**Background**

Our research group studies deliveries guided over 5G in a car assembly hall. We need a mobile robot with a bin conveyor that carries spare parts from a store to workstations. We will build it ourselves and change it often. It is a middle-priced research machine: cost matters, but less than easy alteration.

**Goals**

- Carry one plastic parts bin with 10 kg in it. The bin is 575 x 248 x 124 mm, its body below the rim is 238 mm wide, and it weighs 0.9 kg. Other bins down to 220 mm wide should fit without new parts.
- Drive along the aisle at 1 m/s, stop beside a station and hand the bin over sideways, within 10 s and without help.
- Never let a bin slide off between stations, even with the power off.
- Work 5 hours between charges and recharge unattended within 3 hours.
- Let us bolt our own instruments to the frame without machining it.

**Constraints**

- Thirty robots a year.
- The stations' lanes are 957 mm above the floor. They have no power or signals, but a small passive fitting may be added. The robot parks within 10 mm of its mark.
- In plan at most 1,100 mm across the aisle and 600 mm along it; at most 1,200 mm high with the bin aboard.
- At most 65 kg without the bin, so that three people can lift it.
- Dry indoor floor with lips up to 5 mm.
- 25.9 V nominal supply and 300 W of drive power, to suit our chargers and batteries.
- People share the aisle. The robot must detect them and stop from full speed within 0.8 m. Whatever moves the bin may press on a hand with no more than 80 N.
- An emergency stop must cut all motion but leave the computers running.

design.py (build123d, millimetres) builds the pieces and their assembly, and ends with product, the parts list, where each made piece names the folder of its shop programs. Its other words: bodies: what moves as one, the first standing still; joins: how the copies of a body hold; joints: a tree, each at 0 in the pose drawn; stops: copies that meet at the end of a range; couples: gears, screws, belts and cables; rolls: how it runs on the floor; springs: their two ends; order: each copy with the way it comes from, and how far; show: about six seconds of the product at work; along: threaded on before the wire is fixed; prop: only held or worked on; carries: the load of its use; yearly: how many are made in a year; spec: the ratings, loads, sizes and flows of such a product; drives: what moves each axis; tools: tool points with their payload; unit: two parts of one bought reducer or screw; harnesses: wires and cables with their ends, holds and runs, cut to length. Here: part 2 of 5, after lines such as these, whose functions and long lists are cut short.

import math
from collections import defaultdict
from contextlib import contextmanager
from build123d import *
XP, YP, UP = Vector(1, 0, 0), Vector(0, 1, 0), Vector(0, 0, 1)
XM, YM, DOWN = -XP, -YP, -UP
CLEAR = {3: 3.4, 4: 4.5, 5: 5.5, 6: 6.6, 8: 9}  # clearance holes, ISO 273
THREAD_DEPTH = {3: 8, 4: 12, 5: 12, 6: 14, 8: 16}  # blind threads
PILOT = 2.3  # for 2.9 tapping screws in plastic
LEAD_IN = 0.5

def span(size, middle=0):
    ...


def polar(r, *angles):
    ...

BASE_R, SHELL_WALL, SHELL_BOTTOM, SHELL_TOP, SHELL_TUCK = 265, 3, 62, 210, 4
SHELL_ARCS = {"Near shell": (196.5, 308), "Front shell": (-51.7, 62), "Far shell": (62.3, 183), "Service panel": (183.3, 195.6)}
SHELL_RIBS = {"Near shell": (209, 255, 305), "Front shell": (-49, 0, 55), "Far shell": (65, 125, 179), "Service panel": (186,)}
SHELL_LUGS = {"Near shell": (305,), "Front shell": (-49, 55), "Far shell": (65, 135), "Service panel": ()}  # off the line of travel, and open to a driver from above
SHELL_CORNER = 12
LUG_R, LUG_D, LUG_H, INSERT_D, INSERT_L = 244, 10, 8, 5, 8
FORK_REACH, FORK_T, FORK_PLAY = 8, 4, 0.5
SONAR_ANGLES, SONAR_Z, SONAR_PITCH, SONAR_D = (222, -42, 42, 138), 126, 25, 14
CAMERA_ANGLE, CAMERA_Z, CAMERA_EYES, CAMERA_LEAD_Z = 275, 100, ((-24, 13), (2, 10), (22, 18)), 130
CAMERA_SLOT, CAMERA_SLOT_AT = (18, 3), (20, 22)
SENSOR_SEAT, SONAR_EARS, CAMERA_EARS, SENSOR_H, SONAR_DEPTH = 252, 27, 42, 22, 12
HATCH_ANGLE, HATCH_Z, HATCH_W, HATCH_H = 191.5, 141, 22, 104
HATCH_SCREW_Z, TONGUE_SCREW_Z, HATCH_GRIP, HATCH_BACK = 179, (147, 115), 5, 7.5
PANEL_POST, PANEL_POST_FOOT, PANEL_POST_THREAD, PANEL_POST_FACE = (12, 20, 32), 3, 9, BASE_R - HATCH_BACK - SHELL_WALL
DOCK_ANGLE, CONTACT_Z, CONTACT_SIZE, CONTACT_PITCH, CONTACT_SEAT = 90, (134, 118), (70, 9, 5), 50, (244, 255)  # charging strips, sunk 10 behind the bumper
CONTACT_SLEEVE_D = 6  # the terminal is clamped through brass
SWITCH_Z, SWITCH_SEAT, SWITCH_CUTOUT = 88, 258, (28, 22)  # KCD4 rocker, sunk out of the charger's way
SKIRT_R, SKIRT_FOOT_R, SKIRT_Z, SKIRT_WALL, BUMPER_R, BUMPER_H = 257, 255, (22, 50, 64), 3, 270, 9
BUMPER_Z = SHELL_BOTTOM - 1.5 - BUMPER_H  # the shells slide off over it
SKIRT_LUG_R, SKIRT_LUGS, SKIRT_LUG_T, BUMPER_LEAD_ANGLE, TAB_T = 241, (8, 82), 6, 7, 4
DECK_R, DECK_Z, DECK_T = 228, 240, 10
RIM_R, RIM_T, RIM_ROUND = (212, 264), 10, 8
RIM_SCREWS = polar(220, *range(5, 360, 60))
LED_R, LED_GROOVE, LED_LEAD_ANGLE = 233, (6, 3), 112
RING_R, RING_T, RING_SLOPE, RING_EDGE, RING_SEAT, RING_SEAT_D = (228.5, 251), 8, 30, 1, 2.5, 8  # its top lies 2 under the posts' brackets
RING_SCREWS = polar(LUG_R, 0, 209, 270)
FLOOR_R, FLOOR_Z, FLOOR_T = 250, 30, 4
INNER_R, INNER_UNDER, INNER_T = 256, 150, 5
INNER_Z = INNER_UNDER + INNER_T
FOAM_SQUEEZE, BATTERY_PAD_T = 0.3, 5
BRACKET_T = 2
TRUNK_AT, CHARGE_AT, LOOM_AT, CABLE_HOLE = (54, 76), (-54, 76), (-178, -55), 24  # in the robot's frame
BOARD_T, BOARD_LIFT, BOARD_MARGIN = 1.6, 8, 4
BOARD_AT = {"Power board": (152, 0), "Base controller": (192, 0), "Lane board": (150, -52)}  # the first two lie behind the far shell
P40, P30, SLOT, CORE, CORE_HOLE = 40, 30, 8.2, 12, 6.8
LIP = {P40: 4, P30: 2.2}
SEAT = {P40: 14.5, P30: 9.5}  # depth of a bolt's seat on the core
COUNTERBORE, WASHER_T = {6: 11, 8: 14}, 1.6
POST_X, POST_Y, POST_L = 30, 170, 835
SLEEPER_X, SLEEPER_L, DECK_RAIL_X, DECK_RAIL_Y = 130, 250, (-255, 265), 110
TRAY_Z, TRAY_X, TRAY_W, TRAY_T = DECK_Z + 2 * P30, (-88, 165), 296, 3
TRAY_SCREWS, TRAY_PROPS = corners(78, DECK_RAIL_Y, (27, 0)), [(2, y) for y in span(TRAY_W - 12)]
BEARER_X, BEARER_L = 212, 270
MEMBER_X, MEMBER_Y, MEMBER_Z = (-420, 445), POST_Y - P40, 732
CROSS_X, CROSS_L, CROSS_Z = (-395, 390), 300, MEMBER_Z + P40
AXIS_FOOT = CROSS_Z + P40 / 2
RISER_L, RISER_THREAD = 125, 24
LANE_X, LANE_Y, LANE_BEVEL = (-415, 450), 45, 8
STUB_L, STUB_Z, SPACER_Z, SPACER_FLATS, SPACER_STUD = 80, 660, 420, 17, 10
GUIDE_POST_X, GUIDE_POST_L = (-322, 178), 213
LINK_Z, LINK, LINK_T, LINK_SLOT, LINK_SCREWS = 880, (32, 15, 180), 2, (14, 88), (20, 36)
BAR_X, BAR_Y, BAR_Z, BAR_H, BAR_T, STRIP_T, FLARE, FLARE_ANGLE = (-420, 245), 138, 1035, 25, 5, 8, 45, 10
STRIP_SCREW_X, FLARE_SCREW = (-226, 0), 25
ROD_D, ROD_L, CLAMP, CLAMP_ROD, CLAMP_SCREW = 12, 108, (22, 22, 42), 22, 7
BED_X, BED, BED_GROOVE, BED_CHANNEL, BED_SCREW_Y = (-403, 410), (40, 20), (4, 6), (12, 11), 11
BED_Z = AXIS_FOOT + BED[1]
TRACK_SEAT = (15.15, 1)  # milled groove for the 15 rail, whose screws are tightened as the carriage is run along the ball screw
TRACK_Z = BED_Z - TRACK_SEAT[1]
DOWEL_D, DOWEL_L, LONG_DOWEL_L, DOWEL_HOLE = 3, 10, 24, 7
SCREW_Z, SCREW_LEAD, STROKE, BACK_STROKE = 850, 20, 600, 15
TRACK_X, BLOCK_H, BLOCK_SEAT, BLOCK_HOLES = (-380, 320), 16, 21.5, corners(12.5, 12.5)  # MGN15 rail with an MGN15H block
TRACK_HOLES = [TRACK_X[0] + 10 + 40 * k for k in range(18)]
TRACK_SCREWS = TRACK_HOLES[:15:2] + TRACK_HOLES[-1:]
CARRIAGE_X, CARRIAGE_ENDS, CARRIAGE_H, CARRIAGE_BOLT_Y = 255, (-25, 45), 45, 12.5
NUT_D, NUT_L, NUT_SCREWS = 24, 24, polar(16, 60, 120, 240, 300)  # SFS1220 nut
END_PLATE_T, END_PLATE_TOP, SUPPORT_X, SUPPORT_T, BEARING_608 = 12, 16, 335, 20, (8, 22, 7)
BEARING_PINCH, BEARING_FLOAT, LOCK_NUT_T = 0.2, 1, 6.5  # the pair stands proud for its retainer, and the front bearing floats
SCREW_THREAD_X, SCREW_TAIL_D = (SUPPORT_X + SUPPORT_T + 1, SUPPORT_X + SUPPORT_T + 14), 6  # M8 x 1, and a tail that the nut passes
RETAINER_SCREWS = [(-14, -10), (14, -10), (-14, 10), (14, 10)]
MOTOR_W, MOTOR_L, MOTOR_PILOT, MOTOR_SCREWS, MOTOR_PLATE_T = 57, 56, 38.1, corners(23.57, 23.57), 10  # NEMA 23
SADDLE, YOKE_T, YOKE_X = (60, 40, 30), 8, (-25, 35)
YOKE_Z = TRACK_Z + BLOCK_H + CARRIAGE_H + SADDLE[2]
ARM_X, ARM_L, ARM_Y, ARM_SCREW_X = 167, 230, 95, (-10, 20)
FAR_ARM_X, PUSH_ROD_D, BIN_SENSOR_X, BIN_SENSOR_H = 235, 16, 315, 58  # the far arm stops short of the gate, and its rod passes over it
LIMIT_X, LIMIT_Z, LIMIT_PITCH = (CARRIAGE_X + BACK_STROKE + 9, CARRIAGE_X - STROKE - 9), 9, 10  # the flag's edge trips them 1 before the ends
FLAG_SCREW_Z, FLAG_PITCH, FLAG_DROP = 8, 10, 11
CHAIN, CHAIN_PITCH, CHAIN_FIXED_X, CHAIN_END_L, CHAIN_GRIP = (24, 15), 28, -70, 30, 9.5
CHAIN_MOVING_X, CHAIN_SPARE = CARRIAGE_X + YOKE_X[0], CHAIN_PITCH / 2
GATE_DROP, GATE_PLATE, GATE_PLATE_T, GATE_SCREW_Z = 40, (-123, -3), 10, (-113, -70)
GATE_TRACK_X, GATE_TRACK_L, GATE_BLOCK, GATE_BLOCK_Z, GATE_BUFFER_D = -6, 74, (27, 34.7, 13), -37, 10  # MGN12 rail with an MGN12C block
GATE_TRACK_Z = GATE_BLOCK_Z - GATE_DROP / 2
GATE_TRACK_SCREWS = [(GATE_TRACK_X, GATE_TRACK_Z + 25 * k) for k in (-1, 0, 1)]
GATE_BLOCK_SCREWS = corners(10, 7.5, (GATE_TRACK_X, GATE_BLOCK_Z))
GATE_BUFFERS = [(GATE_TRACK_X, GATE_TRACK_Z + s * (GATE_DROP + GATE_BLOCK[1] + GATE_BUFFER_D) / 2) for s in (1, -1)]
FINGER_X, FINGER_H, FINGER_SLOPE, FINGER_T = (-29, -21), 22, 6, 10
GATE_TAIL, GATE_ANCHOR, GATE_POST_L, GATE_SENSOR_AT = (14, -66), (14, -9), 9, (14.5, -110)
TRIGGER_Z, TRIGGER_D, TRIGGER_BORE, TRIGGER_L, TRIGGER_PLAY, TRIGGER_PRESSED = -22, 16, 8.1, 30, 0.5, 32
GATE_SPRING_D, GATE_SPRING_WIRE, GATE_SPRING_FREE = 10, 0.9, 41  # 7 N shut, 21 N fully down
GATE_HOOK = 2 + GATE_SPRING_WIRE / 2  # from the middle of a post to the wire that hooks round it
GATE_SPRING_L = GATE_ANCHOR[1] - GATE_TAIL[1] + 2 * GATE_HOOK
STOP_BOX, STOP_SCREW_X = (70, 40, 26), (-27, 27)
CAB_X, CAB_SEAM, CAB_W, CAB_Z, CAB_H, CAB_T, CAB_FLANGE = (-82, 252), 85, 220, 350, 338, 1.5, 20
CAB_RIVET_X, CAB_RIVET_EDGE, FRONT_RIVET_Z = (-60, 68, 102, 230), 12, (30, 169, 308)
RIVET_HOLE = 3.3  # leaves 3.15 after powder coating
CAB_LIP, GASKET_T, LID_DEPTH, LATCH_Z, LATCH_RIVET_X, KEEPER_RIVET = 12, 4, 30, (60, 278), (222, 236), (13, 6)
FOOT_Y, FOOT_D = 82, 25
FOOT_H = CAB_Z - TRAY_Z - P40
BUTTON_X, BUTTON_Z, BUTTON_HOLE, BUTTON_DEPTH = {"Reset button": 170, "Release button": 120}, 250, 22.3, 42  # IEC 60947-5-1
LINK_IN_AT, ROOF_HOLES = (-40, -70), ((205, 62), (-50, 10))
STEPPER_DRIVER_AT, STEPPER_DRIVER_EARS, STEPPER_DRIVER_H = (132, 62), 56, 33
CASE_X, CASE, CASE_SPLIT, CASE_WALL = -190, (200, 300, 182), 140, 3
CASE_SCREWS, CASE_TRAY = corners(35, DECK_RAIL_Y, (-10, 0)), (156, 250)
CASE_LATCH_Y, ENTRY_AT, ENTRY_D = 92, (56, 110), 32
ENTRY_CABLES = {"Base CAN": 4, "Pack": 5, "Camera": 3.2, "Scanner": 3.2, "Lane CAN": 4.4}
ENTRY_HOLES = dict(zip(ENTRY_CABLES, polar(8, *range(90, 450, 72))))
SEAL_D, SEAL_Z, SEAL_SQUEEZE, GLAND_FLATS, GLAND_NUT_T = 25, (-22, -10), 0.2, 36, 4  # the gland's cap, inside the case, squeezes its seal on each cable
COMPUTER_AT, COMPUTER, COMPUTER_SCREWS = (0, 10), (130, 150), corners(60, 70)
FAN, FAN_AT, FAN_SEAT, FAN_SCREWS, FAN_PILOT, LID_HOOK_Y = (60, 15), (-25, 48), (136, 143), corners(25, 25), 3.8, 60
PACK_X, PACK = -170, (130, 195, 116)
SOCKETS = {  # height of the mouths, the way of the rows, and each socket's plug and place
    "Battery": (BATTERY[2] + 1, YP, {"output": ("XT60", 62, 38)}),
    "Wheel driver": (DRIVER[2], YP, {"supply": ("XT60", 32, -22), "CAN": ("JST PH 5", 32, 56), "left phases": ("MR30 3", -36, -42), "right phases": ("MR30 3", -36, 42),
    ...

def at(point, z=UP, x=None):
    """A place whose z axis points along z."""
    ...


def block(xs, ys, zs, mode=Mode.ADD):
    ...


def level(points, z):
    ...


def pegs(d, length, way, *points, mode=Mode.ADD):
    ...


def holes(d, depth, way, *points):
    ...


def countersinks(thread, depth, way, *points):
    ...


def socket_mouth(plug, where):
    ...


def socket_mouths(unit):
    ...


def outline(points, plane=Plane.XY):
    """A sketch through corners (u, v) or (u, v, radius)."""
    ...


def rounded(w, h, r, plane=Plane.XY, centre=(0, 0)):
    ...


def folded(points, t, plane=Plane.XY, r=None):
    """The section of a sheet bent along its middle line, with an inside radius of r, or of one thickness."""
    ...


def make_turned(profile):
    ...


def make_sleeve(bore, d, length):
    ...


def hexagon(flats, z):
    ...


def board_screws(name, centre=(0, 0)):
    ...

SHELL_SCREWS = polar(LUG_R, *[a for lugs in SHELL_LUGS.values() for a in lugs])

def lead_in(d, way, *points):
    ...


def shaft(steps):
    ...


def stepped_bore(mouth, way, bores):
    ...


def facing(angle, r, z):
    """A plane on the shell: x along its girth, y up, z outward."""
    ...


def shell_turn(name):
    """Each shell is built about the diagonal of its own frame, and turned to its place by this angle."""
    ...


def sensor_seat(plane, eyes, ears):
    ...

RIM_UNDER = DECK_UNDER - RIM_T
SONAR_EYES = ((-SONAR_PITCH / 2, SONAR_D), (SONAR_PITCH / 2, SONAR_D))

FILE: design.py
def make_shell(name):
    (first, last), turn, inside = SHELL_ARCS[name], shell_turn(name), BASE_R - SHELL_WALL
    wall = [(BASE_R - SHELL_TUCK, SHELL_BOTTOM), (BASE_R, SHELL_BOTTOM + 12, 40), (BASE_R, SHELL_TOP, 4), (inside - 4, SHELL_TOP), (inside - 4, SHELL_TOP - SHELL_WALL),
            (inside, SHELL_TOP - SHELL_WALL, 1), (inside, SHELL_BOTTOM + 12, 37), (inside - SHELL_TUCK, SHELL_BOTTOM)]
    with BuildPart() as part:
        revolve(outline(wall, Plane.XZ.rotated((0, 0, first - turn))), Axis.Z, last - first)
        for angle in SHELL_RIBS[name]:
            with Locations(Rotation(0, 0, angle - turn)):
                block((inside - 4, inside + 1), span(2.5), (SHELL_BOTTOM + 20, SHELL_TOP - 2))  # rib
                block((INNER_R - FORK_REACH, inside + 1), span(LUG_D), (INNER_UNDER - FORK_T, INNER_Z + FORK_T))  # fork on the inner plate's edge
                block((0, INNER_R + FORK_PLAY), span(LUG_D), (INNER_UNDER - FORK_PLAY, INNER_Z + FORK_PLAY), Mode.SUBTRACT)
        for angle in SHELL_LUGS[name]:
            with Locations(Rotation(0, 0, angle - turn)):
                block((LUG_R, inside + 0.5), span(LUG_D), (SHELL_TOP - LUG_H - 1, SHELL_TOP - 1))  # lug and boss, screwed to the top rim from above
                pegs(LUG_D, RIM_UNDER - SHELL_TOP + LUG_H + 1, DOWN, (LUG_R, 0, RIM_UNDER))
                holes(INSERT_D, INSERT_L + 1.5, DOWN, (LUG_R, 0, RIM_UNDER))
        for angle in (a for a in SONAR_ANGLES if first < a < last):
            sensor_seat(facing(angle - turn, SENSOR_SEAT, SONAR_Z), SONAR_EYES, SONAR_EARS)
        if first < CAMERA_ANGLE < last:
            sensor_seat(facing(CAMERA_ANGLE - turn, SENSOR_SEAT, CAMERA_Z), CAMERA_EYES, CAMERA_EARS)
            lead = facing(CAMERA_ANGLE - turn, SENSOR_SEAT, CAMERA_LEAD_Z)
            holes(9, 20, lead.z_dir, lead.origin)
            extrude(rounded(*CAMERA_SLOT, 1, facing(CAMERA_ANGLE - turn, SENSOR_SEAT, CAMERA_Z), CAMERA_SLOT_AT), 20, mode=Mode.SUBTRACT)
            reach = SHELL_CORNER + 1
            extrude(outline([(-1, 1), (reach, 1), (reach, 0.1), (-0.1, 0.1, SHELL_CORNER), (-0.1, -reach), (-1, -reach)], facing(first - turn, BASE_R, SHELL_TOP)), 12, both=True, mode=Mode.SUBTRACT)
            with Locations(facing(HATCH_ANGLE - turn, PANEL_POST_FACE, 0)):
                heights, bosses = (min(TONGUE_SCREW_Z) - 8, HATCH_SCREW_Z + 8), [(0, z, SHELL_WALL) for z in TONGUE_SCREW_Z]
                block((-8, 33), heights, (0, SHELL_WALL))  # tongue: the service panel is screwed to it, and through it to the post
                block((25, 33), heights, (0, 7))
                holes(CLEAR[4], SHELL_WALL, UP, (0, HATCH_SCREW_Z, 0))
                pegs(LUG_D, INSERT_L, DOWN, *bosses)
                holes(INSERT_D, INSERT_L, DOWN, *bosses)
        if first < HATCH_ANGLE < last:
            hatch = facing(HATCH_ANGLE - turn, BASE_R, HATCH_Z)
            extrude(rounded(HATCH_W + 5, HATCH_H + 5, 6, hatch.offset(-2)), 2 - HATCH_BACK)
            extrude(rounded(HATCH_W, HATCH_H, 4, hatch), -2.5, mode=Mode.SUBTRACT)
            extrude(rounded(HATCH_W - 12, HATCH_H - 16, 3, hatch), -HATCH_GRIP, mode=Mode.SUBTRACT)  # finger grip
            holes(CLEAR[4], HATCH_BACK, -hatch.z_dir, *[hatch.from_local_coords((0, z - HATCH_Z, 0)) for z in (HATCH_SCREW_Z, *TONGUE_SCREW_Z)])
        if first < DOCK_ANGLE < last:
            dock, middle = facing(DOCK_ANGLE - turn, CONTACT_SEAT[0], 0), (0, sum(CONTACT_Z) / 2)
            pad = extrude(rounded(CONTACT_SIZE[0] + 12, 37, 8, dock, middle), BASE_R - CONTACT_SEAT[0], mode=Mode.PRIVATE)
            add(pad & Cylinder(BASE_R - 1, 2 * SHELL_TOP, mode=Mode.PRIVATE))
            extrude(rounded(CONTACT_SIZE[0] + 6, 31, 5, dock.offset(CONTACT_SEAT[1] - CONTACT_SEAT[0]), middle), 15, mode=Mode.SUBTRACT)
            holes(CONTACT_SLEEVE_D + 0.3, 15, dock.z_dir, *[dock.from_local_coords((x, z, 0)) for x in span(CONTACT_PITCH) for z in CONTACT_Z])
            well, (w, h) = facing(DOCK_ANGLE - turn, SWITCH_SEAT, SWITCH_Z), SWITCH_CUTOUT
            extrude(rounded(w + 14, h + 12, 5, well.offset(-SHELL_WALL)), inside + 1 + SHELL_WALL - SWITCH_SEAT)
            extrude(rounded(w + 8, h + 6, 2, well), 15, mode=Mode.SUBTRACT)
            extrude(rounded(w, h, 0.5, well), -SHELL_WALL, mode=Mode.SUBTRACT)
    return part.part


def make_near_shell():
    return make_shell("Near shell")


def make_front_shell():
    return make_shell("Front shell")


def make_far_shell():
    return make_shell("Far shell")


def make_service_panel():
    return make_shell("Service panel")


def make_skirt():
    low, knee, top = SKIRT_Z
    with BuildPart() as part:
        revolve(outline([(SKIRT_FOOT_R, low), (SKIRT_R, knee, 6), (SKIRT_R, top), (SKIRT_R - SKIRT_WALL, top), (SKIRT_R - SKIRT_WALL, knee, 4), (SKIRT_FOOT_R - SKIRT_WALL, low)],
                        Plane.XZ.rotated((0, 0, 0.1))), Axis.Z, 89.8)
        for angle in SKIRT_LUGS:
            lug = [(SKIRT_LUG_R - 7, FLOOR_Z), (SKIRT_FOOT_R - 1, FLOOR_Z), (SKIRT_FOOT_R - 1, FLOOR_Z + SKIRT_LUG_T), (SKIRT_LUG_R - 7, FLOOR_Z + SKIRT_LUG_T)]
            revolve(outline(lug, Plane.XZ.rotated((0, 0, angle - 3))), Axis.Z, 6)
        holes(CLEAR[4], SKIRT_LUG_T, UP, *level(polar(SKIRT_LUG_R, *SKIRT_LUGS), FLOOR_Z))
        lead = facing(BUMPER_LEAD_ANGLE, SKIRT_R - 5, BUMPER_Z + BUMPER_H / 2)
        holes(7, 10, lead.z_dir, lead.origin)  # way for the bumper's lead
    return part.part


def make_bumper():
    return make_turned([(SKIRT_R + 0.05, 0), (BUMPER_R, 0, 4), (BUMPER_R, BUMPER_H, 4), (SKIRT_R + 0.05, BUMPER_H)])


def make_top_rim():
    (inner, outer), (width, depth) = RIM_R, LED_GROOVE
    with BuildPart() as part:
        revolve(outline([(inner, 0), (outer, 0), (outer, RIM_T, RIM_ROUND), (LED_R + width / 2, RIM_T), (LED_R + width / 2, RIM_T - depth),
                         (LED_R - width / 2, RIM_T - depth), (LED_R - width / 2, RIM_T), (inner, RIM_T)], Plane.XZ), Axis.Z)
        holes(CLEAR[4], RIM_T, UP, *level(RIM_SCREWS + SHELL_SCREWS + polar(LED_R, LED_LEAD_ANGLE), 0))
        holes(PILOT, RIM_T, UP, *level(RING_SCREWS, 0))
    return part.part


def make_light_ring():
    inner, outer = RING_R
    crest = outer - (RING_T - RING_EDGE) / math.tan(math.radians(RING_SLOPE))
    with BuildPart() as part:
        revolve(outline([(inner, 0), (outer, 0), (outer, RING_EDGE), (crest, RING_T), (inner, RING_T)], Plane.XZ), Axis.Z)
        holes(CLEAR[4], RING_T, UP, *level(SHELL_SCREWS, 0))
        holes(CLEAR[3], RING_T, UP, *level(RING_SCREWS, 0))
        holes(RING_SEAT_D, RING_T, UP, *level(SHELL_SCREWS + RING_SCREWS, RING_SEAT))
    return part.part


def make_eyed_sensor(eyes, ears, depth):
    with BuildPart() as part:
        extrude(rounded(2 * ears + 8, 14, 3), -3)
        extrude(rounded(2 * ears - 9, SENSOR_H, 3), -depth)
        for x, d in eyes:
            pegs(d, 11, UP, (x, 0, 0))
            holes(d - 3, 1, DOWN, (x, 0, 11))
        holes(3.2, 3, DOWN, (ears, 0, 0), (-ears, 0, 0))
    return part.part


SONAR_SOCKET = at((0, SENSOR_H / 2, -7), YP)  # the lead unplugs at the shell


def make_ultrasonic_sensor():
    with BuildPart() as part:
        add(make_eyed_sensor(SONAR_EYES, SONAR_EARS, SONAR_DEPTH))
        socket_mouth("JST PH 4", SONAR_SOCKET)
    return part.part


def make_charging_strip():
    length, width, t = CONTACT_SIZE
    with BuildPart() as part:
        with BuildSketch():
            SlotOverall(length, width)
        extrude(amount=t)
        holes(4, t, UP, *[(x, 0, 0) for x in span(CONTACT_PITCH)])
    return part.part


def make_main_switch():
    w, h = SWITCH_CUTOUT
    with BuildPart() as part:
        extrude(rounded(w + 4, h + 4, 2), 2)
        extrude(outline([(-11, 2), (11, 2), (11, 6), (0, 3.5), (-11, 3)], Plane.XZ), 8, both=True)
        block(span(w - 5), span(h - 0.4), (0, -18))
        for s in (1, -1):
            extrude(outline([(s * (w / 2 + u), z) for u, z in ((-1.2, 0), (-0.2, 0), (-0.2, -3.6), (0.5, -3.6), (-0.2, -12), (-1.2, -12))], Plane.XZ), 4, both=True)  # catches
            block(span(0.8, s * 6), span(6.3), (-18, -26))  # 6.3 tabs
    return part.part


# ---------------------------------------------------------------- profiles; z runs along the length

def profile_corners(size):
    """Outline of a slotted profile, and the four hollows in its corners."""
    face, mouth, core = size / 2, SLOT / 2, CORE / 2
    under, wide, wall = face - LIP[size], (10.2 if size == P40 else 8.2), 1.6
    lip = [(mouth + 2, under), (mouth + 2, face - wall), (wide, face - wall)] if size == P40 else [(wide, under)]
    half = [(mouth, face), (mouth, under), *lip, (wide, wide + 1.2), (core - 1.2, core)]
    side = [(face, face, 2), *half, *[(-x, y) for x, y in half[::-1]]]
    hollow = [(wide + wall, wide + wall), (face - wall, wide + wall), (face - wall, face - wall), (wide + wall, face - wall)]
    turns = ((1, 0), (0, 1), (-1, 0), (0, -1))
    return [(c * x - s * y, s * x + c * y, *r) for c, s in turns for x, y, *r in side], [[(c * x - s * y, s * x + c * y) for x, y in hollow] for c, s in turns]


def make_profile(size, length, bolts=(), d=8, seated=True):
    """A sawn length; bolts lists the cross holes, whose seats open toward +y."""
    rim, hollows = profile_corners(size)
    with BuildPart() as part:
        with BuildSketch():
            add(outline(rim))
            for hollow in hollows:
                Polygon(*hollow, align=None, mode=Mode.SUBTRACT)
            Circle(CORE_HOLE / 2, mode=Mode.SUBTRACT)
        extrude(amount=length)
        for z in bolts:
            holes(CLEAR[d], size, YM, (0, size / 2, z))
            if seated:
                holes(COUNTERBORE[d], SEAT[size], YM, (0, size / 2, z))
    return part.part


FAR_POST_L = MEMBER_Z + P40 / 2 - DECK_Z
SLEEPER_BOLTS = span(2 * DECK_RAIL_Y, SLEEPER_L / 2)
DECK_RAIL_BOLTS = span(2 * SLEEPER_X, -DECK_RAIL_X[0])
BEARER_BOLTS = span(2 * DECK_RAIL_Y, BEARER_L / 2)
MEMBER_BOLTS = [POST_X - MEMBER_X[0]]
LANE_BOLTS = [x - LANE_X[0] for x in CROSS_X]


def make_main_post():
    return make_profile(P40, POST_L)


def make_far_post():
    return make_profile(P40, FAR_POST_L)


def make_sleeper():
    return make_profile(P30, SLEEPER_L, SLEEPER_BOLTS, 6, seated=False)


def make_deck_rail():
    return make_profile(P30, DECK_RAIL_X[1] - DECK_RAIL_X[0], DECK_RAIL_BOLTS, 6)


def make_bearer():
    return make_profile(P40, BEARER_L, BEARER_BOLTS, 6)


def make_stub():
    return make_profile(P40, STUB_L)


def make_long_member():
    return make_profile(P40, MEMBER_X[1] - MEMBER_X[0], MEMBER_BOLTS)


def make_cross_member():
    return make_profile(P40, CROSS_L)


def make_guide_post():
    return make_profile(P40, GUIDE_POST_L)


def make_pusher_arm():
    return make_profile(P40, ARM_L)


def make_far_arm():
    return make_profile(P40, ARM_X + ARM_L - FAR_ARM_X)


def make_push_rod():
    with BuildPart() as part:
        revolve(shaft([(PUSH_ROD_D, 0, FAR_ARM_X - ARM_X)]), Axis.Z)
        holes(8, THREAD_DEPTH[8], UP, (0, 0, 0))
    return part.part


def make_riser():
    with BuildPart() as part:
        add(make_profile(P40, RISER_L))
        holes(8, RISER_THREAD, DOWN, (0, 0, RISER_L))
    return part.part


def make_lane_rail():
    with BuildPart() as part:
        add(make_profile(P40, LANE_X[1] - LANE_X[0], LANE_BOLTS))
        extrude(outline([(P40 / 2 - LANE_BEVEL, 0), (P40 / 2, 0), (P40 / 2, LANE_BEVEL)], Plane.YZ), P40 / 2, both=True, mode=Mode.SUBTRACT)
    return part.part


def make_tray():
    with BuildPart() as part:
        extrude(rounded(TRAY_X[1] - TRAY_X[0], TRAY_W, 4, centre=(sum(TRAY_X) / 2, 0)), TRAY_T)
        holes(CLEAR[6], TRAY_T, UP, *level(TRAY_SCREWS, 0))
        holes(CLEAR[5], TRAY_T, UP, *level(TRAY_PROPS, 0))
        holes(CABLE_HOLE, TRAY_T, UP, (*TRUNK_AT, 0))
    return part.part


def make_cabinet_foot():
    with BuildPart() as part:
        revolve(shaft([(FOOT_D, 0, FOOT_H)]), Axis.Z)
        holes(CLEAR[8], FOOT_H, UP, (0, 0, 0))
    return part.part


# ---------------------------------------------------------------- side guides; y points away from the bin

FLARE_ALONG, FLARE_OUT = (Vector(*p, 0) for p in polar(1, 180 - FLARE_ANGLE, 90 - FLARE_ANGLE))
KNEE = Vector(BAR_X[0] + FLARE, 0, 0)
STRIP_SCREWS = [(KNEE + FLARE_ALONG * FLARE_SCREW, FLARE_OUT), *[(Vector(x, 0, 0), YP) for x in STRIP_SCREW_X]]


def guide_line(y):
    """The flared line that lies y outside the bar's inner face."""
    tip = KNEE + FLARE_ALONG * FLARE + FLARE_OUT * y
    return [(tip.X, tip.Y), (KNEE.X + y * math.tan(math.radians(FLARE_ANGLE / 2)), y), (BAR_X[1], y)]


def make_guide_bar(drilled=True):
    with BuildPart() as part:
        extrude(folded(guide_line(BAR_T / 2), BAR_T), BAR_H / 2, both=True)
        holes(CLEAR[5], BAR_T, YP, *[(x, 0, 0) for x in GUIDE_POST_X])
        for k, (point, way) in enumerate(STRIP_SCREWS * drilled):
            holes(CLEAR[4] if k else 4, BAR_T, way, point)  # tapped in the flare; the others take nuts
    return part.part


def make_wear_strip():
    with BuildPart() as part:
        extrude(outline(guide_line(-STRIP_T) + guide_line(0)[::-1]), BAR_H / 2, both=True)
        countersinks(5, STRIP_T, YP, *[(x, -STRIP_T, 0) for x in GUIDE_POST_X])
        for point, way in STRIP_SCREWS:
            countersinks(4, STRIP_T, way, point - way * STRIP_T)
    return part.part


def make_guide_link():
    width, depth, height = LINK
    x, rod = (width - LINK_T) / 2, BAR_Z - LINK_Z
    with BuildPart() as part:
        extrude(folded([(-x, depth), (-x, LINK_T / 2), (x, LINK_T / 2), (x, depth)], LINK_T), height, dir=UP)
        with BuildSketch(Plane.XZ), Locations((0, sum(LINK_SLOT) / 2)):
            SlotOverall(LINK_SLOT[1] - LINK_SLOT[0], CLEAR[6], rotation=90)
        extrude(amount=-LINK_T, mode=Mode.SUBTRACT)
        holes(ROD_D + 0.5, LINK_T, YP, (0, 0, rod))
        holes(CLEAR[5], LINK_T, YP, (0, 0, rod - CLAMP_ROD + CLAMP_SCREW))
    return part.part


def make_rod_clamp():
    width, depth, height = CLAMP
    with BuildPart() as part:
        block(span(width), (0, depth), (0, height))
        holes(ROD_D + 0.1, depth, YP, (0, 0, CLAMP_ROD))
        holes(5, THREAD_DEPTH[5], YP, (0, 0, CLAMP_SCREW))
        holes(8, height - CLAMP_ROD, DOWN, (0, depth / 2, height))
    return part.part


def make_guide_rod():
    with BuildPart() as part:
        pegs(ROD_D, ROD_L, UP, (0, 0, 0))
        chamfer(part.edges().filter_by(GeomType.CIRCLE), LEAD_IN)
        holes(5, THREAD_DEPTH[5], UP, (0, 0, 0))
    return part.part


# ---------------------------------------------------------------- screw axis; plates have z along the screw and y up

def bed_corners():
    (w, h), (groove, high), (channel, deep) = (BED[0] / 2, BED[1]), BED_GROOVE, BED_CHANNEL
    half = [(channel / 2, deep), (channel / 2, 0), (w, 0), (w, (h - high) / 2), (w - groove, (h - high) / 2), (w - groove, (h + high) / 2), (w, (h + high) / 2), (w, h)]
    return half + [(-y, z) for y, z in half[::-1]]


BED_END_SCREWS = [(y, BED[1] / 2) for y in (BED_SCREW_Y, -BED_SCREW_Y)]
LIMIT_SCREW_X = [x for middle in LIMIT_X for x in span(LIMIT_PITCH, middle)]
SUPPORT_SCREWS = [(SUPPORT_X + SUPPORT_T / 2, y) for y in (BED_SCREW_Y, -BED_SCREW_Y)]
PLATE_FOOT = AXIS_FOOT - SCREW_Z
PLATE_SCREWS = [(y, PLATE_FOOT + z) for y, z in BED_END_SCREWS]
BED_END_DOWELS = [(y, 16) for y in span(27)]
PLATE_DOWELS = [(y, PLATE_FOOT + z) for y, z in BED_END_DOWELS]
SUPPORT_DOWELS = [(SUPPORT_X + SUPPORT_T / 2 + s * 6.5, s * 13) for s in (1, -1)]


def make_axis_bed():
    with BuildPart() as part:
        extrude(outline(bed_corners(), Plane.YZ.offset(BED_X[0])), BED_X[1] - BED_X[0], dir=XP)
        holes(3, BED[1], UP, *[(x, 0, 0) for x in TRACK_SCREWS])
        block(BED_X, span(TRACK_SEAT[0]), (BED[1] - TRACK_SEAT[1], BED[1]), Mode.SUBTRACT)
        countersinks(6, BED[1], DOWN, *[(x, 0, BED[1] - TRACK_SEAT[1]) for x in CROSS_X])
        holes(DOWEL_D, BED[1], UP, *level(SUPPORT_DOWELS, 0))
        holes(CLEAR[4], BED[1], UP, *level(SUPPORT_SCREWS, 0))
        holes(3, BED[0] / 2, YP, *[(x, -BED[0] / 2, LIMIT_Z) for x in LIMIT_SCREW_X])
        for x, way in zip(BED_X, (XP, XM)):
            holes(4, THREAD_DEPTH[4], way, *[(x, y, z) for y, z in BED_END_SCREWS])
            holes(DOWEL_D, DOWEL_HOLE, way, *[(x, y, z) for y, z in BED_END_DOWELS])
    return part.part


def upright(foot):
    w = BED[0] / 2
    return [(-w, foot), (w, foot), (w, END_PLATE_TOP, 4), (-w, END_PLATE_TOP, 4)]


def make_end_plate():
    with BuildPart() as part:
        extrude(outline(upright(PLATE_FOOT)), END_PLATE_T)
        holes(14, END_PLATE_T, UP, (0, 0, 0))
        stepped_bore(END_PLATE_T, DOWN, [(BEARING_608[1], END_PLATE_T - BEARING_608[2] - BEARING_FLOAT)])
        holes(CLEAR[4], END_PLATE_T, UP, *level(PLATE_SCREWS, 0))
        holes(8, 5, UP, *level(PLATE_SCREWS, 0))
        holes(DOWEL_D, DOWEL_HOLE, DOWN, *level(PLATE_DOWELS, END_PLATE_T))
    return part.part


def make_screw_support():
    with BuildPart() as part:
        extrude(outline(upright(BED_Z - SCREW_Z)), SUPPORT_T)
        holes(18, SUPPORT_T, UP, (0, 0, 0))
        stepped_bore(SUPPORT_T, DOWN, [(BEARING_608[1], SUPPORT_T + BEARING_PINCH - 2 * BEARING_608[2])])
        holes(3, THREAD_DEPTH[3], DOWN, *level(RETAINER_SCREWS, SUPPORT_T))
        holes(4, THREAD_DEPTH[4], YP, *[(y, BED_Z - SCREW_Z, SUPPORT_T / 2) for _, y in SUPPORT_SCREWS])
        holes(DOWEL_D, DOWEL_HOLE, YP, *[(y, BED_Z - SCREW_Z, x - SUPPORT_X) for x, y in SUPPORT_DOWELS])
    return part.part


def make_bearing_retainer():
    with BuildPart() as part:
        extrude(rounded(38, 30, 4), BRACKET_T)
        holes(18, BRACKET_T, UP, (0, 0, 0))
        holes(CLEAR[3], BRACKET_T, UP, *level(RETAINER_SCREWS, 0))
    return part.part


def make_motor_plate():
    w = MOTOR_W / 2 + 1.5
    with BuildPart() as part:
        extrude(outline([(-w, PLATE_FOOT, 4), (w, PLATE_FOOT, 4), (w, w, 4), (-w, w, 4)]), MOTOR_PLATE_T)
        stepped_bore(MOTOR_PLATE_T, DOWN, [(MOTOR_PILOT + 0.1, 0)])
        holes(4, MOTOR_PLATE_T, UP, *level(MOTOR_SCREWS, 0))
        holes(CLEAR[4], MOTOR_PLATE_T, UP, *level(PLATE_SCREWS, 0))
        holes(DOWEL_D, MOTOR_PLATE_T, UP, *level(PLATE_DOWELS, 0))
    return part.part


CARRIAGE_AXIS = SCREW_Z - TRACK_Z - BLOCK_H
CARRIAGE_BOLTS = [(0, CARRIAGE_BOLT_Y), (0, -CARRIAGE_BOLT_Y)]


def make_carriage():
    front, rear = CARRIAGE_ENDS
    with BuildPart() as part:
        block(CARRIAGE_ENDS, span(BED[0]), (0, CARRIAGE_H))
        holes(14, rear - front, XM, (rear, 0, CARRIAGE_AXIS))
        holes(NUT_D + 0.2, NUT_L + 1, XM, (rear, 0, CARRIAGE_AXIS))
        lead_in(NUT_D + 0.2, XM, (rear, 0, CARRIAGE_AXIS))
        holes(4, THREAD_DEPTH[4], XM, *[(rear, y, CARRIAGE_AXIS + z) for y, z in NUT_SCREWS])
        holes(CLEAR[3], CARRIAGE_H, UP, *level(BLOCK_HOLES, 0))
        holes(6.5, CARRIAGE_H, UP, *level(BLOCK_HOLES, BLOCK_SEAT))
        holes(6, THREAD_DEPTH[6], DOWN, *level(CARRIAGE_BOLTS, CARRIAGE_H))
        holes(3, THREAD_DEPTH[3], YP, *[(x, -BED[0] / 2, FLAG_SCREW_Z) for x in span(FLAG_PITCH)])
    return part.part


def make_saddle():
    with BuildPart() as part:
        block(YOKE_X, span(SADDLE[1]), (0, SADDLE[2]))
        holes(CLEAR[6], SADDLE[2], UP, *level(CARRIAGE_BOLTS, 0))
    return part.part


ARM_SCREWS = [(x, y) for y in (ARM_Y, -ARM_Y) for x in ARM_SCREW_X]
CHAIN_SCREW = (YOKE_X[0] + 8, MEMBER_Y)

def make_yoke():
    near, far = -ARM_Y - P40 / 2, MEMBER_Y + CHAIN[0] / 2
    with BuildPart() as part:
        extrude(rounded(SADDLE[0], far - near, 4, centre=(sum(YOKE_X) / 2, (near + far) / 2)), YOKE_T)
        holes(CLEAR[6], YOKE_T, UP, *level(CARRIAGE_BOLTS, 0))
        holes(CLEAR[8], YOKE_T, UP, *level(ARM_SCREWS, 0))
        holes(6, YOKE_T, UP, (*CHAIN_SCREW, 0))
    return part.part


def make_switch_flag():
    y, z = -BRACKET_T / 2, BRACKET_T / 2 - FLAG_DROP
    with BuildPart() as part:
        extrude(folded([(y, FLAG_SCREW_Z + 6), (y, z), (-13, z)], BRACKET_T, Plane.YZ), 10, both=True)
        holes(CLEAR[3], BRACKET_T, YM, *[(x, 0, FLAG_SCREW_Z) for x in span(FLAG_PITCH)])
    return part.part


def make_linear_rail():
    with BuildPart() as part:
        block(TRACK_X, span(15), (0, 10))
        for s in (1, -1):
            block(TRACK_X, (s * 6.3, s * 8), (5.5, 8), Mode.SUBTRACT)
        holes(3.5, 10, UP, *[(x, 0, 0) for x in TRACK_HOLES])
        holes(6, 4.5, DOWN, *[(x, 0, 10) for x in TRACK_HOLES])
    return part.part


def make_linear_block():
    with BuildPart() as part:
        block(span(58.8), span(32), (4, BLOCK_H))
        block(span(60), span(15.1), (0, 10.05), Mode.SUBTRACT)
        for s in (1, -1):
            block(span(58.8), (s * 6.35, s * 8), (5.55, 7.95))
        holes(3, 4.5, DOWN, *level(BLOCK_HOLES, BLOCK_H))
    return part.part


def make_ball_screw():
    shoulder = SUPPORT_X + SUPPORT_T + BEARING_PINCH - 2 * BEARING_608[2]
    with BuildPart() as part:
        revolve(shaft(((8, BED_X[0] - 11, BED_X[0]), (12, BED_X[0], shoulder), (8, shoulder, SCREW_THREAD_X[1]), (SCREW_TAIL_D, SCREW_THREAD_X[1], BED_X[1] - 19))), Axis.Z)
    return part.part


def make_ball_nut():
    with BuildPart() as part:
        pegs(40, 10, UP, (0, 0, 0))
        block(span(30), span(40), (0, 10), Mode.INTERSECT)
        pegs(NUT_D, NUT_L, DOWN, (0, 0, 0))
        holes(12.1, NUT_L + 10, DOWN, (0, 0, 10))
        holes(CLEAR[4], 10, UP, *level(NUT_SCREWS, 0))
    return part.part


def make_lock_nut():
    with BuildPart() as part:
        extrude(rounded(14, 14, 2), LOCK_NUT_T)  # RN8
        holes(8, LOCK_NUT_T, UP, (0, 0, 0))
        holes(1.5, 1.5, XM, (7, 0, LOCK_NUT_T / 2))  # its set screw's socket
    return part.part


def make_coupling():
    with BuildPart() as part:
        revolve(outline([(SCREW_TAIL_D / 2, 0), (12.5, 0), (12.5, 11), (11, 11), (11, 19), (12.5, 19), (12.5, 30), (4, 30), (4, 15), (SCREW_TAIL_D / 2, 15)], Plane.XZ), Axis.Z)
        for z in (0, 20):
            block((0, 13), span(1), (z, z + 10), Mode.SUBTRACT)
            holes(5, 8, YP, (8, 4, z + 5))
    return part.part


def make_stepper():
    with BuildPart() as part:
        extrude(rounded(MOTOR_W, MOTOR_W, 4), MOTOR_L)
        for x, y in MOTOR_SCREWS:
            extrude(rounded(20, 20, 4, Plane.XY.offset(5), (x * 1.22, y * 1.22)), MOTOR_L, mode=Mode.SUBTRACT)
        pegs(MOTOR_PILOT, 1.6, DOWN, (0, 0, 0))
        holes(5, 5, UP, *level(MOTOR_SCREWS, 0))
        holes(8.1, 40, UP, (0, 0, -1.6))
    return part.part


def make_stepper_shaft():
    with BuildPart() as part:
        pegs(8, 62, UP, (0, 0, -24))
        block((3.5, 5), span(8), (-24, -8), Mode.SUBTRACT)
    return part.part


def make_limit_switch():
    with BuildPart() as part:
        block(span(18), (0, -10), (-22, 13))
        holes(3.2, 10, YM, *[(x, 0, 0) for x in span(LIMIT_PITCH)])
    return part.part


def make_bin_sensor():
    with BuildPart() as part:
        block((-30, 9), span(16), (0, 3))
        block((-30, -10), span(12), (0, BIN_SENSOR_H))
        holes(7, 1, XP, (-30, 0, BIN_SENSOR_H - 8))
        holes(CLEAR[6], 3, UP, (0, 0, 0))
    return part.part


def make_chain_end():
    """End bracket of the energy chain: it bears on z = 0, and the links go on toward +x."""
    w, h = CHAIN
    with BuildPart() as part:
        block((-8, CHAIN_END_L - 8), span(w), (0, h))
        block((-8, 9), span(w - 6), (3, h), Mode.SUBTRACT)
        holes(3.6, CHAIN_END_L, XP, (0, 0, CHAIN_GRIP))  # strain relief
        holes(CLEAR[6], 3, UP, (0, 0, 0))
    return part.part


CHAIN_R = (YOKE_Z - MEMBER_Z - P40 / 2 - CHAIN[1]) / 2


def make_energy_chain():
    """The origin is the middle of its bend."""
    (w, h), run = CHAIN, CHAIN_MOVING_X + CHAIN_SPARE - CHAIN_FIXED_X
    with BuildPart() as part:
        for size, width, mode in ((h, w, Mode.ADD), (h - 4, w - 6, Mode.SUBTRACT)):
            with BuildSketch(Plane.XZ):
                with BuildLine():
                    Line((-run, -CHAIN_R), (0, -CHAIN_R))
                    CenterArc((0, 0), CHAIN_R, -90, 180)
                    Line((0, CHAIN_R), (-CHAIN_SPARE, CHAIN_R))
                trace(line_width=size)
            extrude(amount=width / 2, both=True, mode=mode)
        straight = [Location((-CHAIN_PITCH * (k + 0.5), 0, -CHAIN_R)) for k in range(int(run / CHAIN_PITCH))]
        with Locations(*straight, *[Rotation(0, -a, 0) * Location((0, 0, -CHAIN_R)) for a in range(15, 180, 25)]):
            Box(0.6 * CHAIN_PITCH, w - 6, h + 4, mode=Mode.SUBTRACT)  # windows between the links' cross bars
    return part.part


# ---------------------------------------------------------------- stop gate; y is up, and z runs toward the riser

GATE_TAPS = {3: [*GATE_TRACK_SCREWS, GATE_SENSOR_AT], 4: [*GATE_BUFFERS, GATE_ANCHOR]}


def make_gate_plate():
    with BuildPart() as part:
        extrude(rounded(P40, GATE_PLATE[1] - GATE_PLATE[0], 3, centre=(0, sum(GATE_PLATE) / 2)), GATE_PLATE_T)
        for d, points in GATE_TAPS.items():
            holes(d, GATE_PLATE_T, UP, *level(points, 0))
        countersinks(6, GATE_PLATE_T, UP, *[(0, z, 0) for z in GATE_SCREW_Z])
    return part.part


def make_gate_finger(drilled=True):
    (nose, face), tail = FINGER_X, GATE_TAIL[1] - 6
    tip = [(nose, FINGER_H, 0.8), (face - FINGER_SLOPE, FINGER_H, 1), (face, FINGER_H - FINGER_SLOPE - 2, 3)]  # the slope leads a bin in from above
    with BuildPart() as part:
        extrude(outline([*tip, (face, -6, 2), (8, -6, 3), (8, -24, 3), (20, -36, 3), (20, tail, 2), (8, tail, 2), (8, -51, 3), (face, -51, 3), (nose, -36, 3)]), FINGER_T, dir=UP)
        holes(CLEAR[3], FINGER_T, UP, *level(GATE_BLOCK_SCREWS, 0))
        holes(4, FINGER_T, UP, (*GATE_TAIL, 0))
        if drilled:
            holes(6, THREAD_DEPTH[6], XP, (nose, TRIGGER_Z, FINGER_T / 2))
    return part.part


def make_gate_rail():
    with BuildPart() as part:
        block(span(12, GATE_TRACK_X), span(GATE_TRACK_L, GATE_TRACK_Z), (0, -8))
        for x in span(12, GATE_TRACK_X):
            block(span(2, x), span(GATE_TRACK_L, GATE_TRACK_Z), (-4.5, -6.5), Mode.SUBTRACT)
        holes(3.5, 8, DOWN, *level(GATE_TRACK_SCREWS, 0))
        holes(6, 4.5, UP, *level(GATE_TRACK_SCREWS, -8))
    return part.part


def make_gate_block():
    width, length, height = GATE_BLOCK
    with BuildPart() as part:
        block(span(width, GATE_TRACK_X), span(length, GATE_BLOCK_Z), (-3, -height))
        block(span(12.1, GATE_TRACK_X), span(length, GATE_BLOCK_Z), (0, -8.05), Mode.SUBTRACT)
        for x in span(12, GATE_TRACK_X):
            block(span(1.9, x), span(length, GATE_BLOCK_Z), (-4.55, -6.45))
        holes(3, 3.5, UP, *level(GATE_BLOCK_SCREWS, -height))
    return part.part


def make_gate_buffer():
    return make_turned([(0, -8), (2, -8), (2, 0), (GATE_BUFFER_D / 2, 0), (GATE_BUFFER_D / 2, 10, 1), (0, 10)])


def make_gate_sensor():
    """Its face lies 2 under the finger's tail, which covers it once the finger is below the lane."""
    with BuildPart() as part:
        block(span(11), (-6, 20), (0, -4))
        block(span(11), (7, 20), (0, 2 - GATE_BLOCK[2]))
        holes(3.2, 4, DOWN, (0, 0, 0))
    return part.part


def make_trigger_roller():
    with BuildPart() as part:
        revolve(shaft([(TRIGGER_D, 0, TRIGGER_L - TRIGGER_PLAY)]), Axis.Z)
        holes(TRIGGER_BORE, TRIGGER_L, UP, (0, 0, 0))
    return part.part


def make_gate_spring():
    with BuildPart() as part:
        add(make_sleeve(GATE_SPRING_D - 2 * GATE_SPRING_WIRE, GATE_SPRING_D, GATE_SPRING_L))
        holes(4, GATE_SPRING_D, YP, *[(0, -GATE_SPRING_D / 2, z) for z in (GATE_HOOK, GATE_SPRING_L - GATE_HOOK)])  # the hooks' eyes
    return part.part


def make_shoulder_screw():
    """ISO 7379, shoulder 8."""
    with BuildPart() as part:
        revolve(outline([(0, -11), (3, -11), (3, 0), (3.99, 0), (3.99, TRIGGER_L), (6.5, TRIGGER_L), (6.5, TRIGGER_L + 5.5, 0.6), (0, TRIGGER_L + 5.5)], Plane.XZ), Axis.Z)
        extrude(hexagon(4, TRIGGER_L + 5.5), -3, mode=Mode.SUBTRACT)
    return part.part


def make_spring_post(length):
    with BuildPart() as part:
        revolve(outline([(0, -7), (2, -7), (2, length + 7), (3.5, length + 7), (3.5, length + 8.5), (0, length + 8.5)], Plane.XZ), Axis.Z)
        extrude(hexagon(7, 0), length - 7)
    return part.part


# ---------------------------------------------------------------- cabinet; z = 0 is its underside

CAB_RIVETS = [(x, z) for x in CAB_RIVET_X for z in (CAB_RIVET_EDGE, CAB_H - CAB_RIVET_EDGE)]
FRONT_RIVETS = [(s * (CAB_W / 2 - CAB_RIVET_EDGE), z) for s in (1, -1) for z in FRONT_RIVET_Z]
LID_X = CAB_X[1] + GASKET_T * (1 - FOAM_SQUEEZE)
STEPPER_DRIVER_SCREWS = [(x, STEPPER_DRIVER_AT[1]) for x in span(2 * STEPPER_DRIVER_EARS, STEPPER_DRIVER_AT[0])]


def cabinet_channel(way):
    """Floor or roof: its outer face lies on z = 0, and its flanges point up (1) or down (-1)."""
    y, start = CAB_W / 2 - 1.5 * CAB_T, CAB_X[0] + 2 * CAB_T
    section = folded([(-y, way * CAB_FLANGE), (-y, way * CAB_T / 2), (y, way * CAB_T / 2), (y, way * CAB_FLANGE)], CAB_T, Plane.YZ.offset(start))
    extrude(section, CAB_X[1] - 2 * CAB_T - start, dir=XP)
    lip = [(CAB_SEAM, way * CAB_T / 2), (CAB_X[1] - CAB_T / 2, way * CAB_T / 2), (CAB_X[1] - CAB_T / 2, way * CAB_LIP)]  # it backs the gasket
    extrude(folded(lip, CAB_T, Plane.XZ), CAB_W / 2 - CAB_FLANGE - 0.5, both=True)
    holes(RIVET_HOLE, CAB_W, YP, *[(x, -CAB_W / 2, way * CAB_RIVET_EDGE) for x in CAB_RIVET_X])


def make_cabinet_floor():
    with BuildPart() as part:
        cabinet_channel(1)
        holes(CABLE_HOLE, CAB_T, UP, *level([TRUNK_AT, LINK_IN_AT], 0))
        holes(CLEAR[8], CAB_T, UP, (BEARER_X, FOOT_Y, 0), (BEARER_X, -FOOT_Y, 0))
        holes(CLEAR[4], CAB_T, UP, *level(STEPPER_DRIVER_SCREWS, 0))
        holes(4.2, CAB_T, UP, *level(board_screws("Lane board", BOARD_AT["Lane board"]), 0))
    return part.part


def make_cabinet_roof():
    with BuildPart() as part:
        cabinet_channel(-1)
        holes(CABLE_HOLE, CAB_T, DOWN, *level(ROOF_HOLES, 0))
    return part.part


def make_side_panel(s, rear):
    y, end = s * (CAB_W - CAB_T) / 2, CAB_X[1] - CAB_T / 2 if rear else CAB_X[0] + CAB_T / 2
    with BuildPart() as part:
        extrude(folded([(CAB_SEAM + (0.25 if rear else -0.25), y), (end, y), (end, s * (CAB_W / 2 - CAB_FLANGE))], CAB_T), CAB_H, dir=UP)
        holes(RIVET_HOLE, CAB_W, YP * s, *[(x, 0, z) for x, z in CAB_RIVETS if (x > CAB_SEAM) == rear])
        if rear:
            holes(RIVET_HOLE, CAB_W, YP * s, *[(x, 0, z) for x in LATCH_RIVET_X for z in LATCH_Z])
        else:
            holes(RIVET_HOLE, CAB_T, XP, *[(CAB_X[0], y, z) for y, z in FRONT_RIVETS if y * s > 0])
            holes(CLEAR[8], CAB_W, YP * s, *[(POST_X, 0, z - CAB_Z) for z in (SPACER_Z, STUB_Z)])
        if rear and s > 0:
            holes(BUTTON_HOLE, CAB_W, YP, *[(x, 0, BUTTON_Z) for x in BUTTON_X.values()])
    return part.part


def make_near_front_panel():
    return make_side_panel(-1, False)


def make_far_front_panel():
    return make_side_panel(1, False)


def make_near_rear_panel():
    return make_side_panel(-1, True)


def make_far_rear_panel():
    return make_side_panel(1, True)


def make_cabinet_end():
    with BuildPart() as part:
        with BuildSketch():
            RectangleRounded(CAB_W, CAB_H, 2, align=(Align.CENTER, Align.MIN))
            with Locations((0, 50), (0, CAB_H - 45)), GridLocations(70, 10, 2, 4):
                SlotOverall(56, 4, mode=Mode.SUBTRACT)  # vents
        extrude(amount=CAB_T)
        holes(RIVET_HOLE, CAB_T, UP, *level(FRONT_RIVETS, 0))
    return part.part


def make_cabinet_cover():
    """A pan whose open side lies on z = 0; y is up."""
    face, relief = LID_DEPTH - CAB_T / 2, 2 * CAB_T + 0.5
    with BuildPart() as part:
        for plane, across, along in ((Plane.XZ, CAB_W, CAB_H), (Plane.YZ, CAB_H, CAB_W)):
            u = (across - CAB_T) / 2
            extrude(folded([(-u, 0), (-u, face), (u, face), (u, 0)], CAB_T, plane), along / 2 - relief, both=True)
        holes(RIVET_HOLE, CAB_W, XP, *[(-CAB_W / 2, y, KEEPER_RIVET[0]) for z in LATCH_Z for y in span(2 * KEEPER_RIVET[1], z - CAB_H / 2)])
    return part.part


def make_cover_gasket():
    with BuildPart() as part:
        extrude(rounded(CAB_W + 2 * CAB_T, CAB_H + 2 * CAB_T, 2), GASKET_T)
        extrude(rounded(CAB_W - 28, CAB_H - 20, 4), GASKET_T, mode=Mode.SUBTRACT)
    return part.part


def make_toggle_latch():
    hook = LID_X + KEEPER_RIVET[0] - 4
    with BuildPart() as part:
        block((LATCH_RIVET_X[0] - 6, CAB_X[1] - 6), span(22), (0, CAB_T))
        for s in (1, -1):
            block((LATCH_RIVET_X[0] - 6, CAB_X[1] - 6), (s * 8, s * 11), (0, 9))
            block((CAB_X[1] - 16, hook + 3), (s * 11, s * 14), (4, 7))  # bail
        block((LATCH_RIVET_X[0] - 12, LATCH_RIVET_X[0] - 4), span(22), (7, 9))  # thumb tab
        block((hook, hook + 3), span(28), (4, 7))
        holes(RIVET_HOLE, CAB_T, UP, *[(x, 0, 0) for x in LATCH_RIVET_X])
    return part.part


def make_latch_keeper():
    with BuildPart() as part:
        block((-7, 5), span(20), (0, CAB_T))
        block((-7, -4), span(16), (0, 8))
        holes(RIVET_HOLE, CAB_T, UP, *[(0, y, 0) for y in span(2 * KEEPER_RIVET[1])])
    return part.part


def make_push_button():
    return make_turned([(0, -BUTTON_DEPTH), (9.5, -BUTTON_DEPTH), (9.5, -14), (11, -14), (11, 0), (15, 0), (15, 10, 2), (11, 10), (11, 12, 1), (0, 12)])


def make_stop_button():
    length, width, height = STOP_BOX
    with BuildPart() as part:
        extrude(rounded(length, width, 6), height)
        revolve(outline([(0, height), (10, height), (10, height + 8), (17, height + 8), (17, height + 19, 7), (0, height + 19)], Plane.XZ), Axis.Z)
        holes(CLEAR[6], height, UP, *[(x, 0, 0) for x in STOP_SCREW_X])
        holes(COUNTERBORE[6], height, UP, *[(x, 0, 10) for x in STOP_SCREW_X])
    return part.part


def make_stepper_driver():
    with BuildPart() as part:
        block(span(2 * STEPPER_DRIVER_EARS + 10), span(70), (0, TAB_T))
        block(span(2 * STEPPER_DRIVER_EARS - 12), span(70), (0, STEPPER_DRIVER_H))
        socket_mouths("Stepper driver")
        holes(CLEAR[4], TAB_T, UP, *[(x, 0, 0) for x in span(2 * STEPPER_DRIVER_EARS)])
    return part.part


# ---------------------------------------------------------------- control case, power pack and bin

def case_section(inset, z):
    return rounded(CASE[0] - 2 * inset, CASE[1] - 2 * inset, 18 - inset, Plane.XY.offset(z))


ENTRY_Y = (-CASE[1] / 2 + 5, -CASE[1] / 2 + 11)


def make_case():
    edge = CASE[0] / 2
    with BuildPart() as part:
        loft([case_section(11, 0), case_section(5, CASE_SPLIT)])
        extrude(case_section(0, CASE_SPLIT), -7)
        for s in (1, -1):
            for x in (-45, -15, 15):
                rib = [(s * (CASE[1] / 2 - inset), z) for inset, z in ((3, CASE_SPLIT - 7), (8, CASE_SPLIT - 7), (8, CASE_SPLIT - 60))]
                extrude(outline(rib, Plane.YZ.offset(x)), 1.5, both=True)  # ribs under the rim
        block((-edge - 10, -edge + 1), span(20), (CASE_SPLIT - 7, CASE_SPLIT - 3))  # lower padlock eye
        holes(6, 7, DOWN, (-edge - 6, 0, CASE_SPLIT))
        loft([case_section(11 + CASE_WALL, CASE_WALL), case_section(5 + CASE_WALL, CASE_SPLIT)], mode=Mode.SUBTRACT)
        for s in (1, -1):
            block((-edge, 9 - edge), span(40, s * CASE_LATCH_Y), (CASE_SPLIT - 32, CASE_SPLIT - 28))  # ledges for the latches
            block((1.5 - edge, 4 - edge), span(40, s * CASE_LATCH_Y), (CASE_SPLIT - 32, CASE_SPLIT - 31), Mode.SUBTRACT)
            block((edge - 12, edge - 7), span(30, s * LID_HOOK_Y), (CASE_SPLIT - 3, CASE_SPLIT))  # and for the lid's hooks
        block(span(FAN[0] + 6, FAN_AT[0]), FAN_SEAT, span(FAN[0] + 6, FAN_AT[1]))
        holes(5, 15, YP, *[(FAN_AT[0] + x, FAN_SEAT[0], FAN_AT[1] + z) for x, z in FAN_SCREWS])
        for k in range(-4, 5):
            block(span(2 * math.sqrt(28 ** 2 - (6 * k) ** 2), FAN_AT[0]), FAN_SEAT, span(4, FAN_AT[1] + 6 * k), Mode.SUBTRACT)  # air inlet
            block((edge - 20, edge), span(70, -50), span(4, 70 + 8 * k), Mode.SUBTRACT)  # air outlet
        pegs(ENTRY_D + 10, ENTRY_Y[1] - ENTRY_Y[0], YP, (ENTRY_AT[0], ENTRY_Y[0], ENTRY_AT[1]))
        holes(ENTRY_D, 20, YP, (ENTRY_AT[0], -CASE[1] / 2, ENTRY_AT[1]))
        holes(CLEAR[6], CASE_WALL, UP, *level(CASE_SCREWS, 0))
    return part.part


def make_case_lid():
    edge, top = CASE[0] / 2, CASE[2] - CASE_SPLIT
    with BuildPart() as part:
        loft([case_section(4, 0), case_section(7, top)])
        fillet(part.edges().group_by(Axis.Z)[-1], 3)
        extrude(case_section(0, 0), 8)
        loft([case_section(4 + CASE_WALL, 0), case_section(7 + CASE_WALL, top - CASE_WALL)], mode=Mode.SUBTRACT)
        catch = [(-5, 8), (-5, 14), (4, 14), (4, -40), (1.5, -40), (-3.6, -34), (-3.6, -32), (-1.7, -31.4), (-1.7, -32), (0.2, -32), (0.2, 8)]
        hook = [(-6, 3), (-6, 8), (-15.5, 8), (-15.5, -6), (-9, -6), (-9, -3.2), (-12.3, -3.2), (-12.3, 3)]  # unlatched, the lid slides 4 forward and lifts off
        for s in (1, -1):
            extrude(outline([(-edge - u, z) for u, z in catch], Plane.XZ.offset(s * CASE_LATCH_Y)), 22, both=True)
            extrude(outline([(edge + u, z) for u, z in hook], Plane.XZ.offset(s * LID_HOOK_Y)), 12, both=True)
            for z in (-8, -22, -30):
                block((-edge - 5.5, -edge - 3), span(30, s * CASE_LATCH_Y), span(2.5, z))  # grip ribs
        block((-edge - 12, -edge + 1), span(20), (0, 4))  # padlock eye
        holes(6, 4, UP, (-edge - 6, 0, 0))
    return part.part


def make_entry_gland():
    """M32 x 1.5, with its cap screwed home; z = 0 is the case's outer face."""
    wall = ENTRY_Y[0] - ENTRY_Y[1]
    with BuildPart() as part:
        pegs(ENTRY_D, GLAND_NUT_T + 1 - wall, UP, (0, 0, wall))
        extrude(hexagon(GLAND_FLATS, wall), -5)
        pegs(ENTRY_D, 8, DOWN, (0, 0, wall))
        extrude(hexagon(GLAND_FLATS, wall - 7), SEAL_Z[0] - wall + 5)  # cap
        holes(SEAL_D, GLAND_NUT_T + 1 - SEAL_Z[0], UP, (0, 0, SEAL_Z[0]))
        holes(SEAL_D - 2, 2, DOWN, (0, 0, SEAL_Z[0]))
    return part.part


def make_cable_entry():
    low, high = SEAL_Z
    with BuildPart() as part:
        pegs(SEAL_D + SEAL_SQUEEZE, high - low, UP, (0, 0, low))
        for name, d in ENTRY_CABLES.items():
            holes(d - SEAL_SQUEEZE, high - low, UP, (*ENTRY_HOLES[name], low))
    return part.part


CASE_STANDOFFS = [(x + COMPUTER_AT[0], y + COMPUTER_AT[1]) for x, y in COMPUTER_SCREWS]


def make_case_tray():
    with BuildPart() as part:
        extrude(rounded(*CASE_TRAY, 8), BRACKET_T)
        holes(CLEAR[6], BRACKET_T, UP, *level(CASE_SCREWS, 0))
        holes(4.2, BRACKET_T, UP, *level(CASE_STANDOFFS, 0))
    return part.part


def make_computer():
    with BuildPart() as part:
        extrude(rounded(*COMPUTER, 3), BOARD_T)
        block(span(50, -25), span(50, 20), (0, 6))  # processor module
        block((-52, 52), (-62, -42), (0, SOCKETS["Computer"][0]))
        _, x, y = SOCKETS["Computer"][2]["fan"]
        block(span(10, x), span(8, y), (0, SOCKETS["Computer"][0]))
        socket_mouths("Computer")
        block(span(22, 35), (-6, 0), (0, 6))  # M.2 key B socket
        pegs(5, 4, UP, (35, 50, 0))
        holes(2, 4, UP, (35, 50, 0))
        holes(3.2, BOARD_T, UP, *level(COMPUTER_SCREWS, 0))
    return part.part


def make_modem():
    with BuildPart() as part:
        block(span(30), (0, 52), (0, 0.8))  # M.2 3052
        block(span(28), (5, 42), (0, 2.3))
        holes(2.2, 0.8, UP, (0, 50, 0))
    return part.part


def make_heat_sink(size, height, fins):
    with BuildPart() as part:
        block(span(size), span(size), (0, 4))
        with GridLocations(6, 0, fins, 1):
            Box(2, size, height, align=(Align.CENTER, Align.CENTER, Align.MIN))
    return part.part


def make_fan():
    size, depth = FAN
    with BuildPart() as part:
        extrude(rounded(size, size, 4), depth)
        holes(size - 3, depth, UP, (0, 0, 0))
        holes(FAN_PILOT, depth, UP, *level(FAN_SCREWS, 0))
        pegs(26, depth - 1, DOWN, (0, 0, depth))
        with Locations((0, 0, depth - 1)), PolarLocations(20.5, 4, 45):
            Box(19, 3, 2)  # struts
        with Locations((0, 0, 6.5)), PolarLocations(19, 7):
            Box(16, 14, 1, rotation=(35, 0, 0))  # blades
    return part.part


PACK_SOCKET = (62, 98)
PACK_INLET = (25, PACK[1] / 2, 50)  # 5.5 x 2.1 charging socket
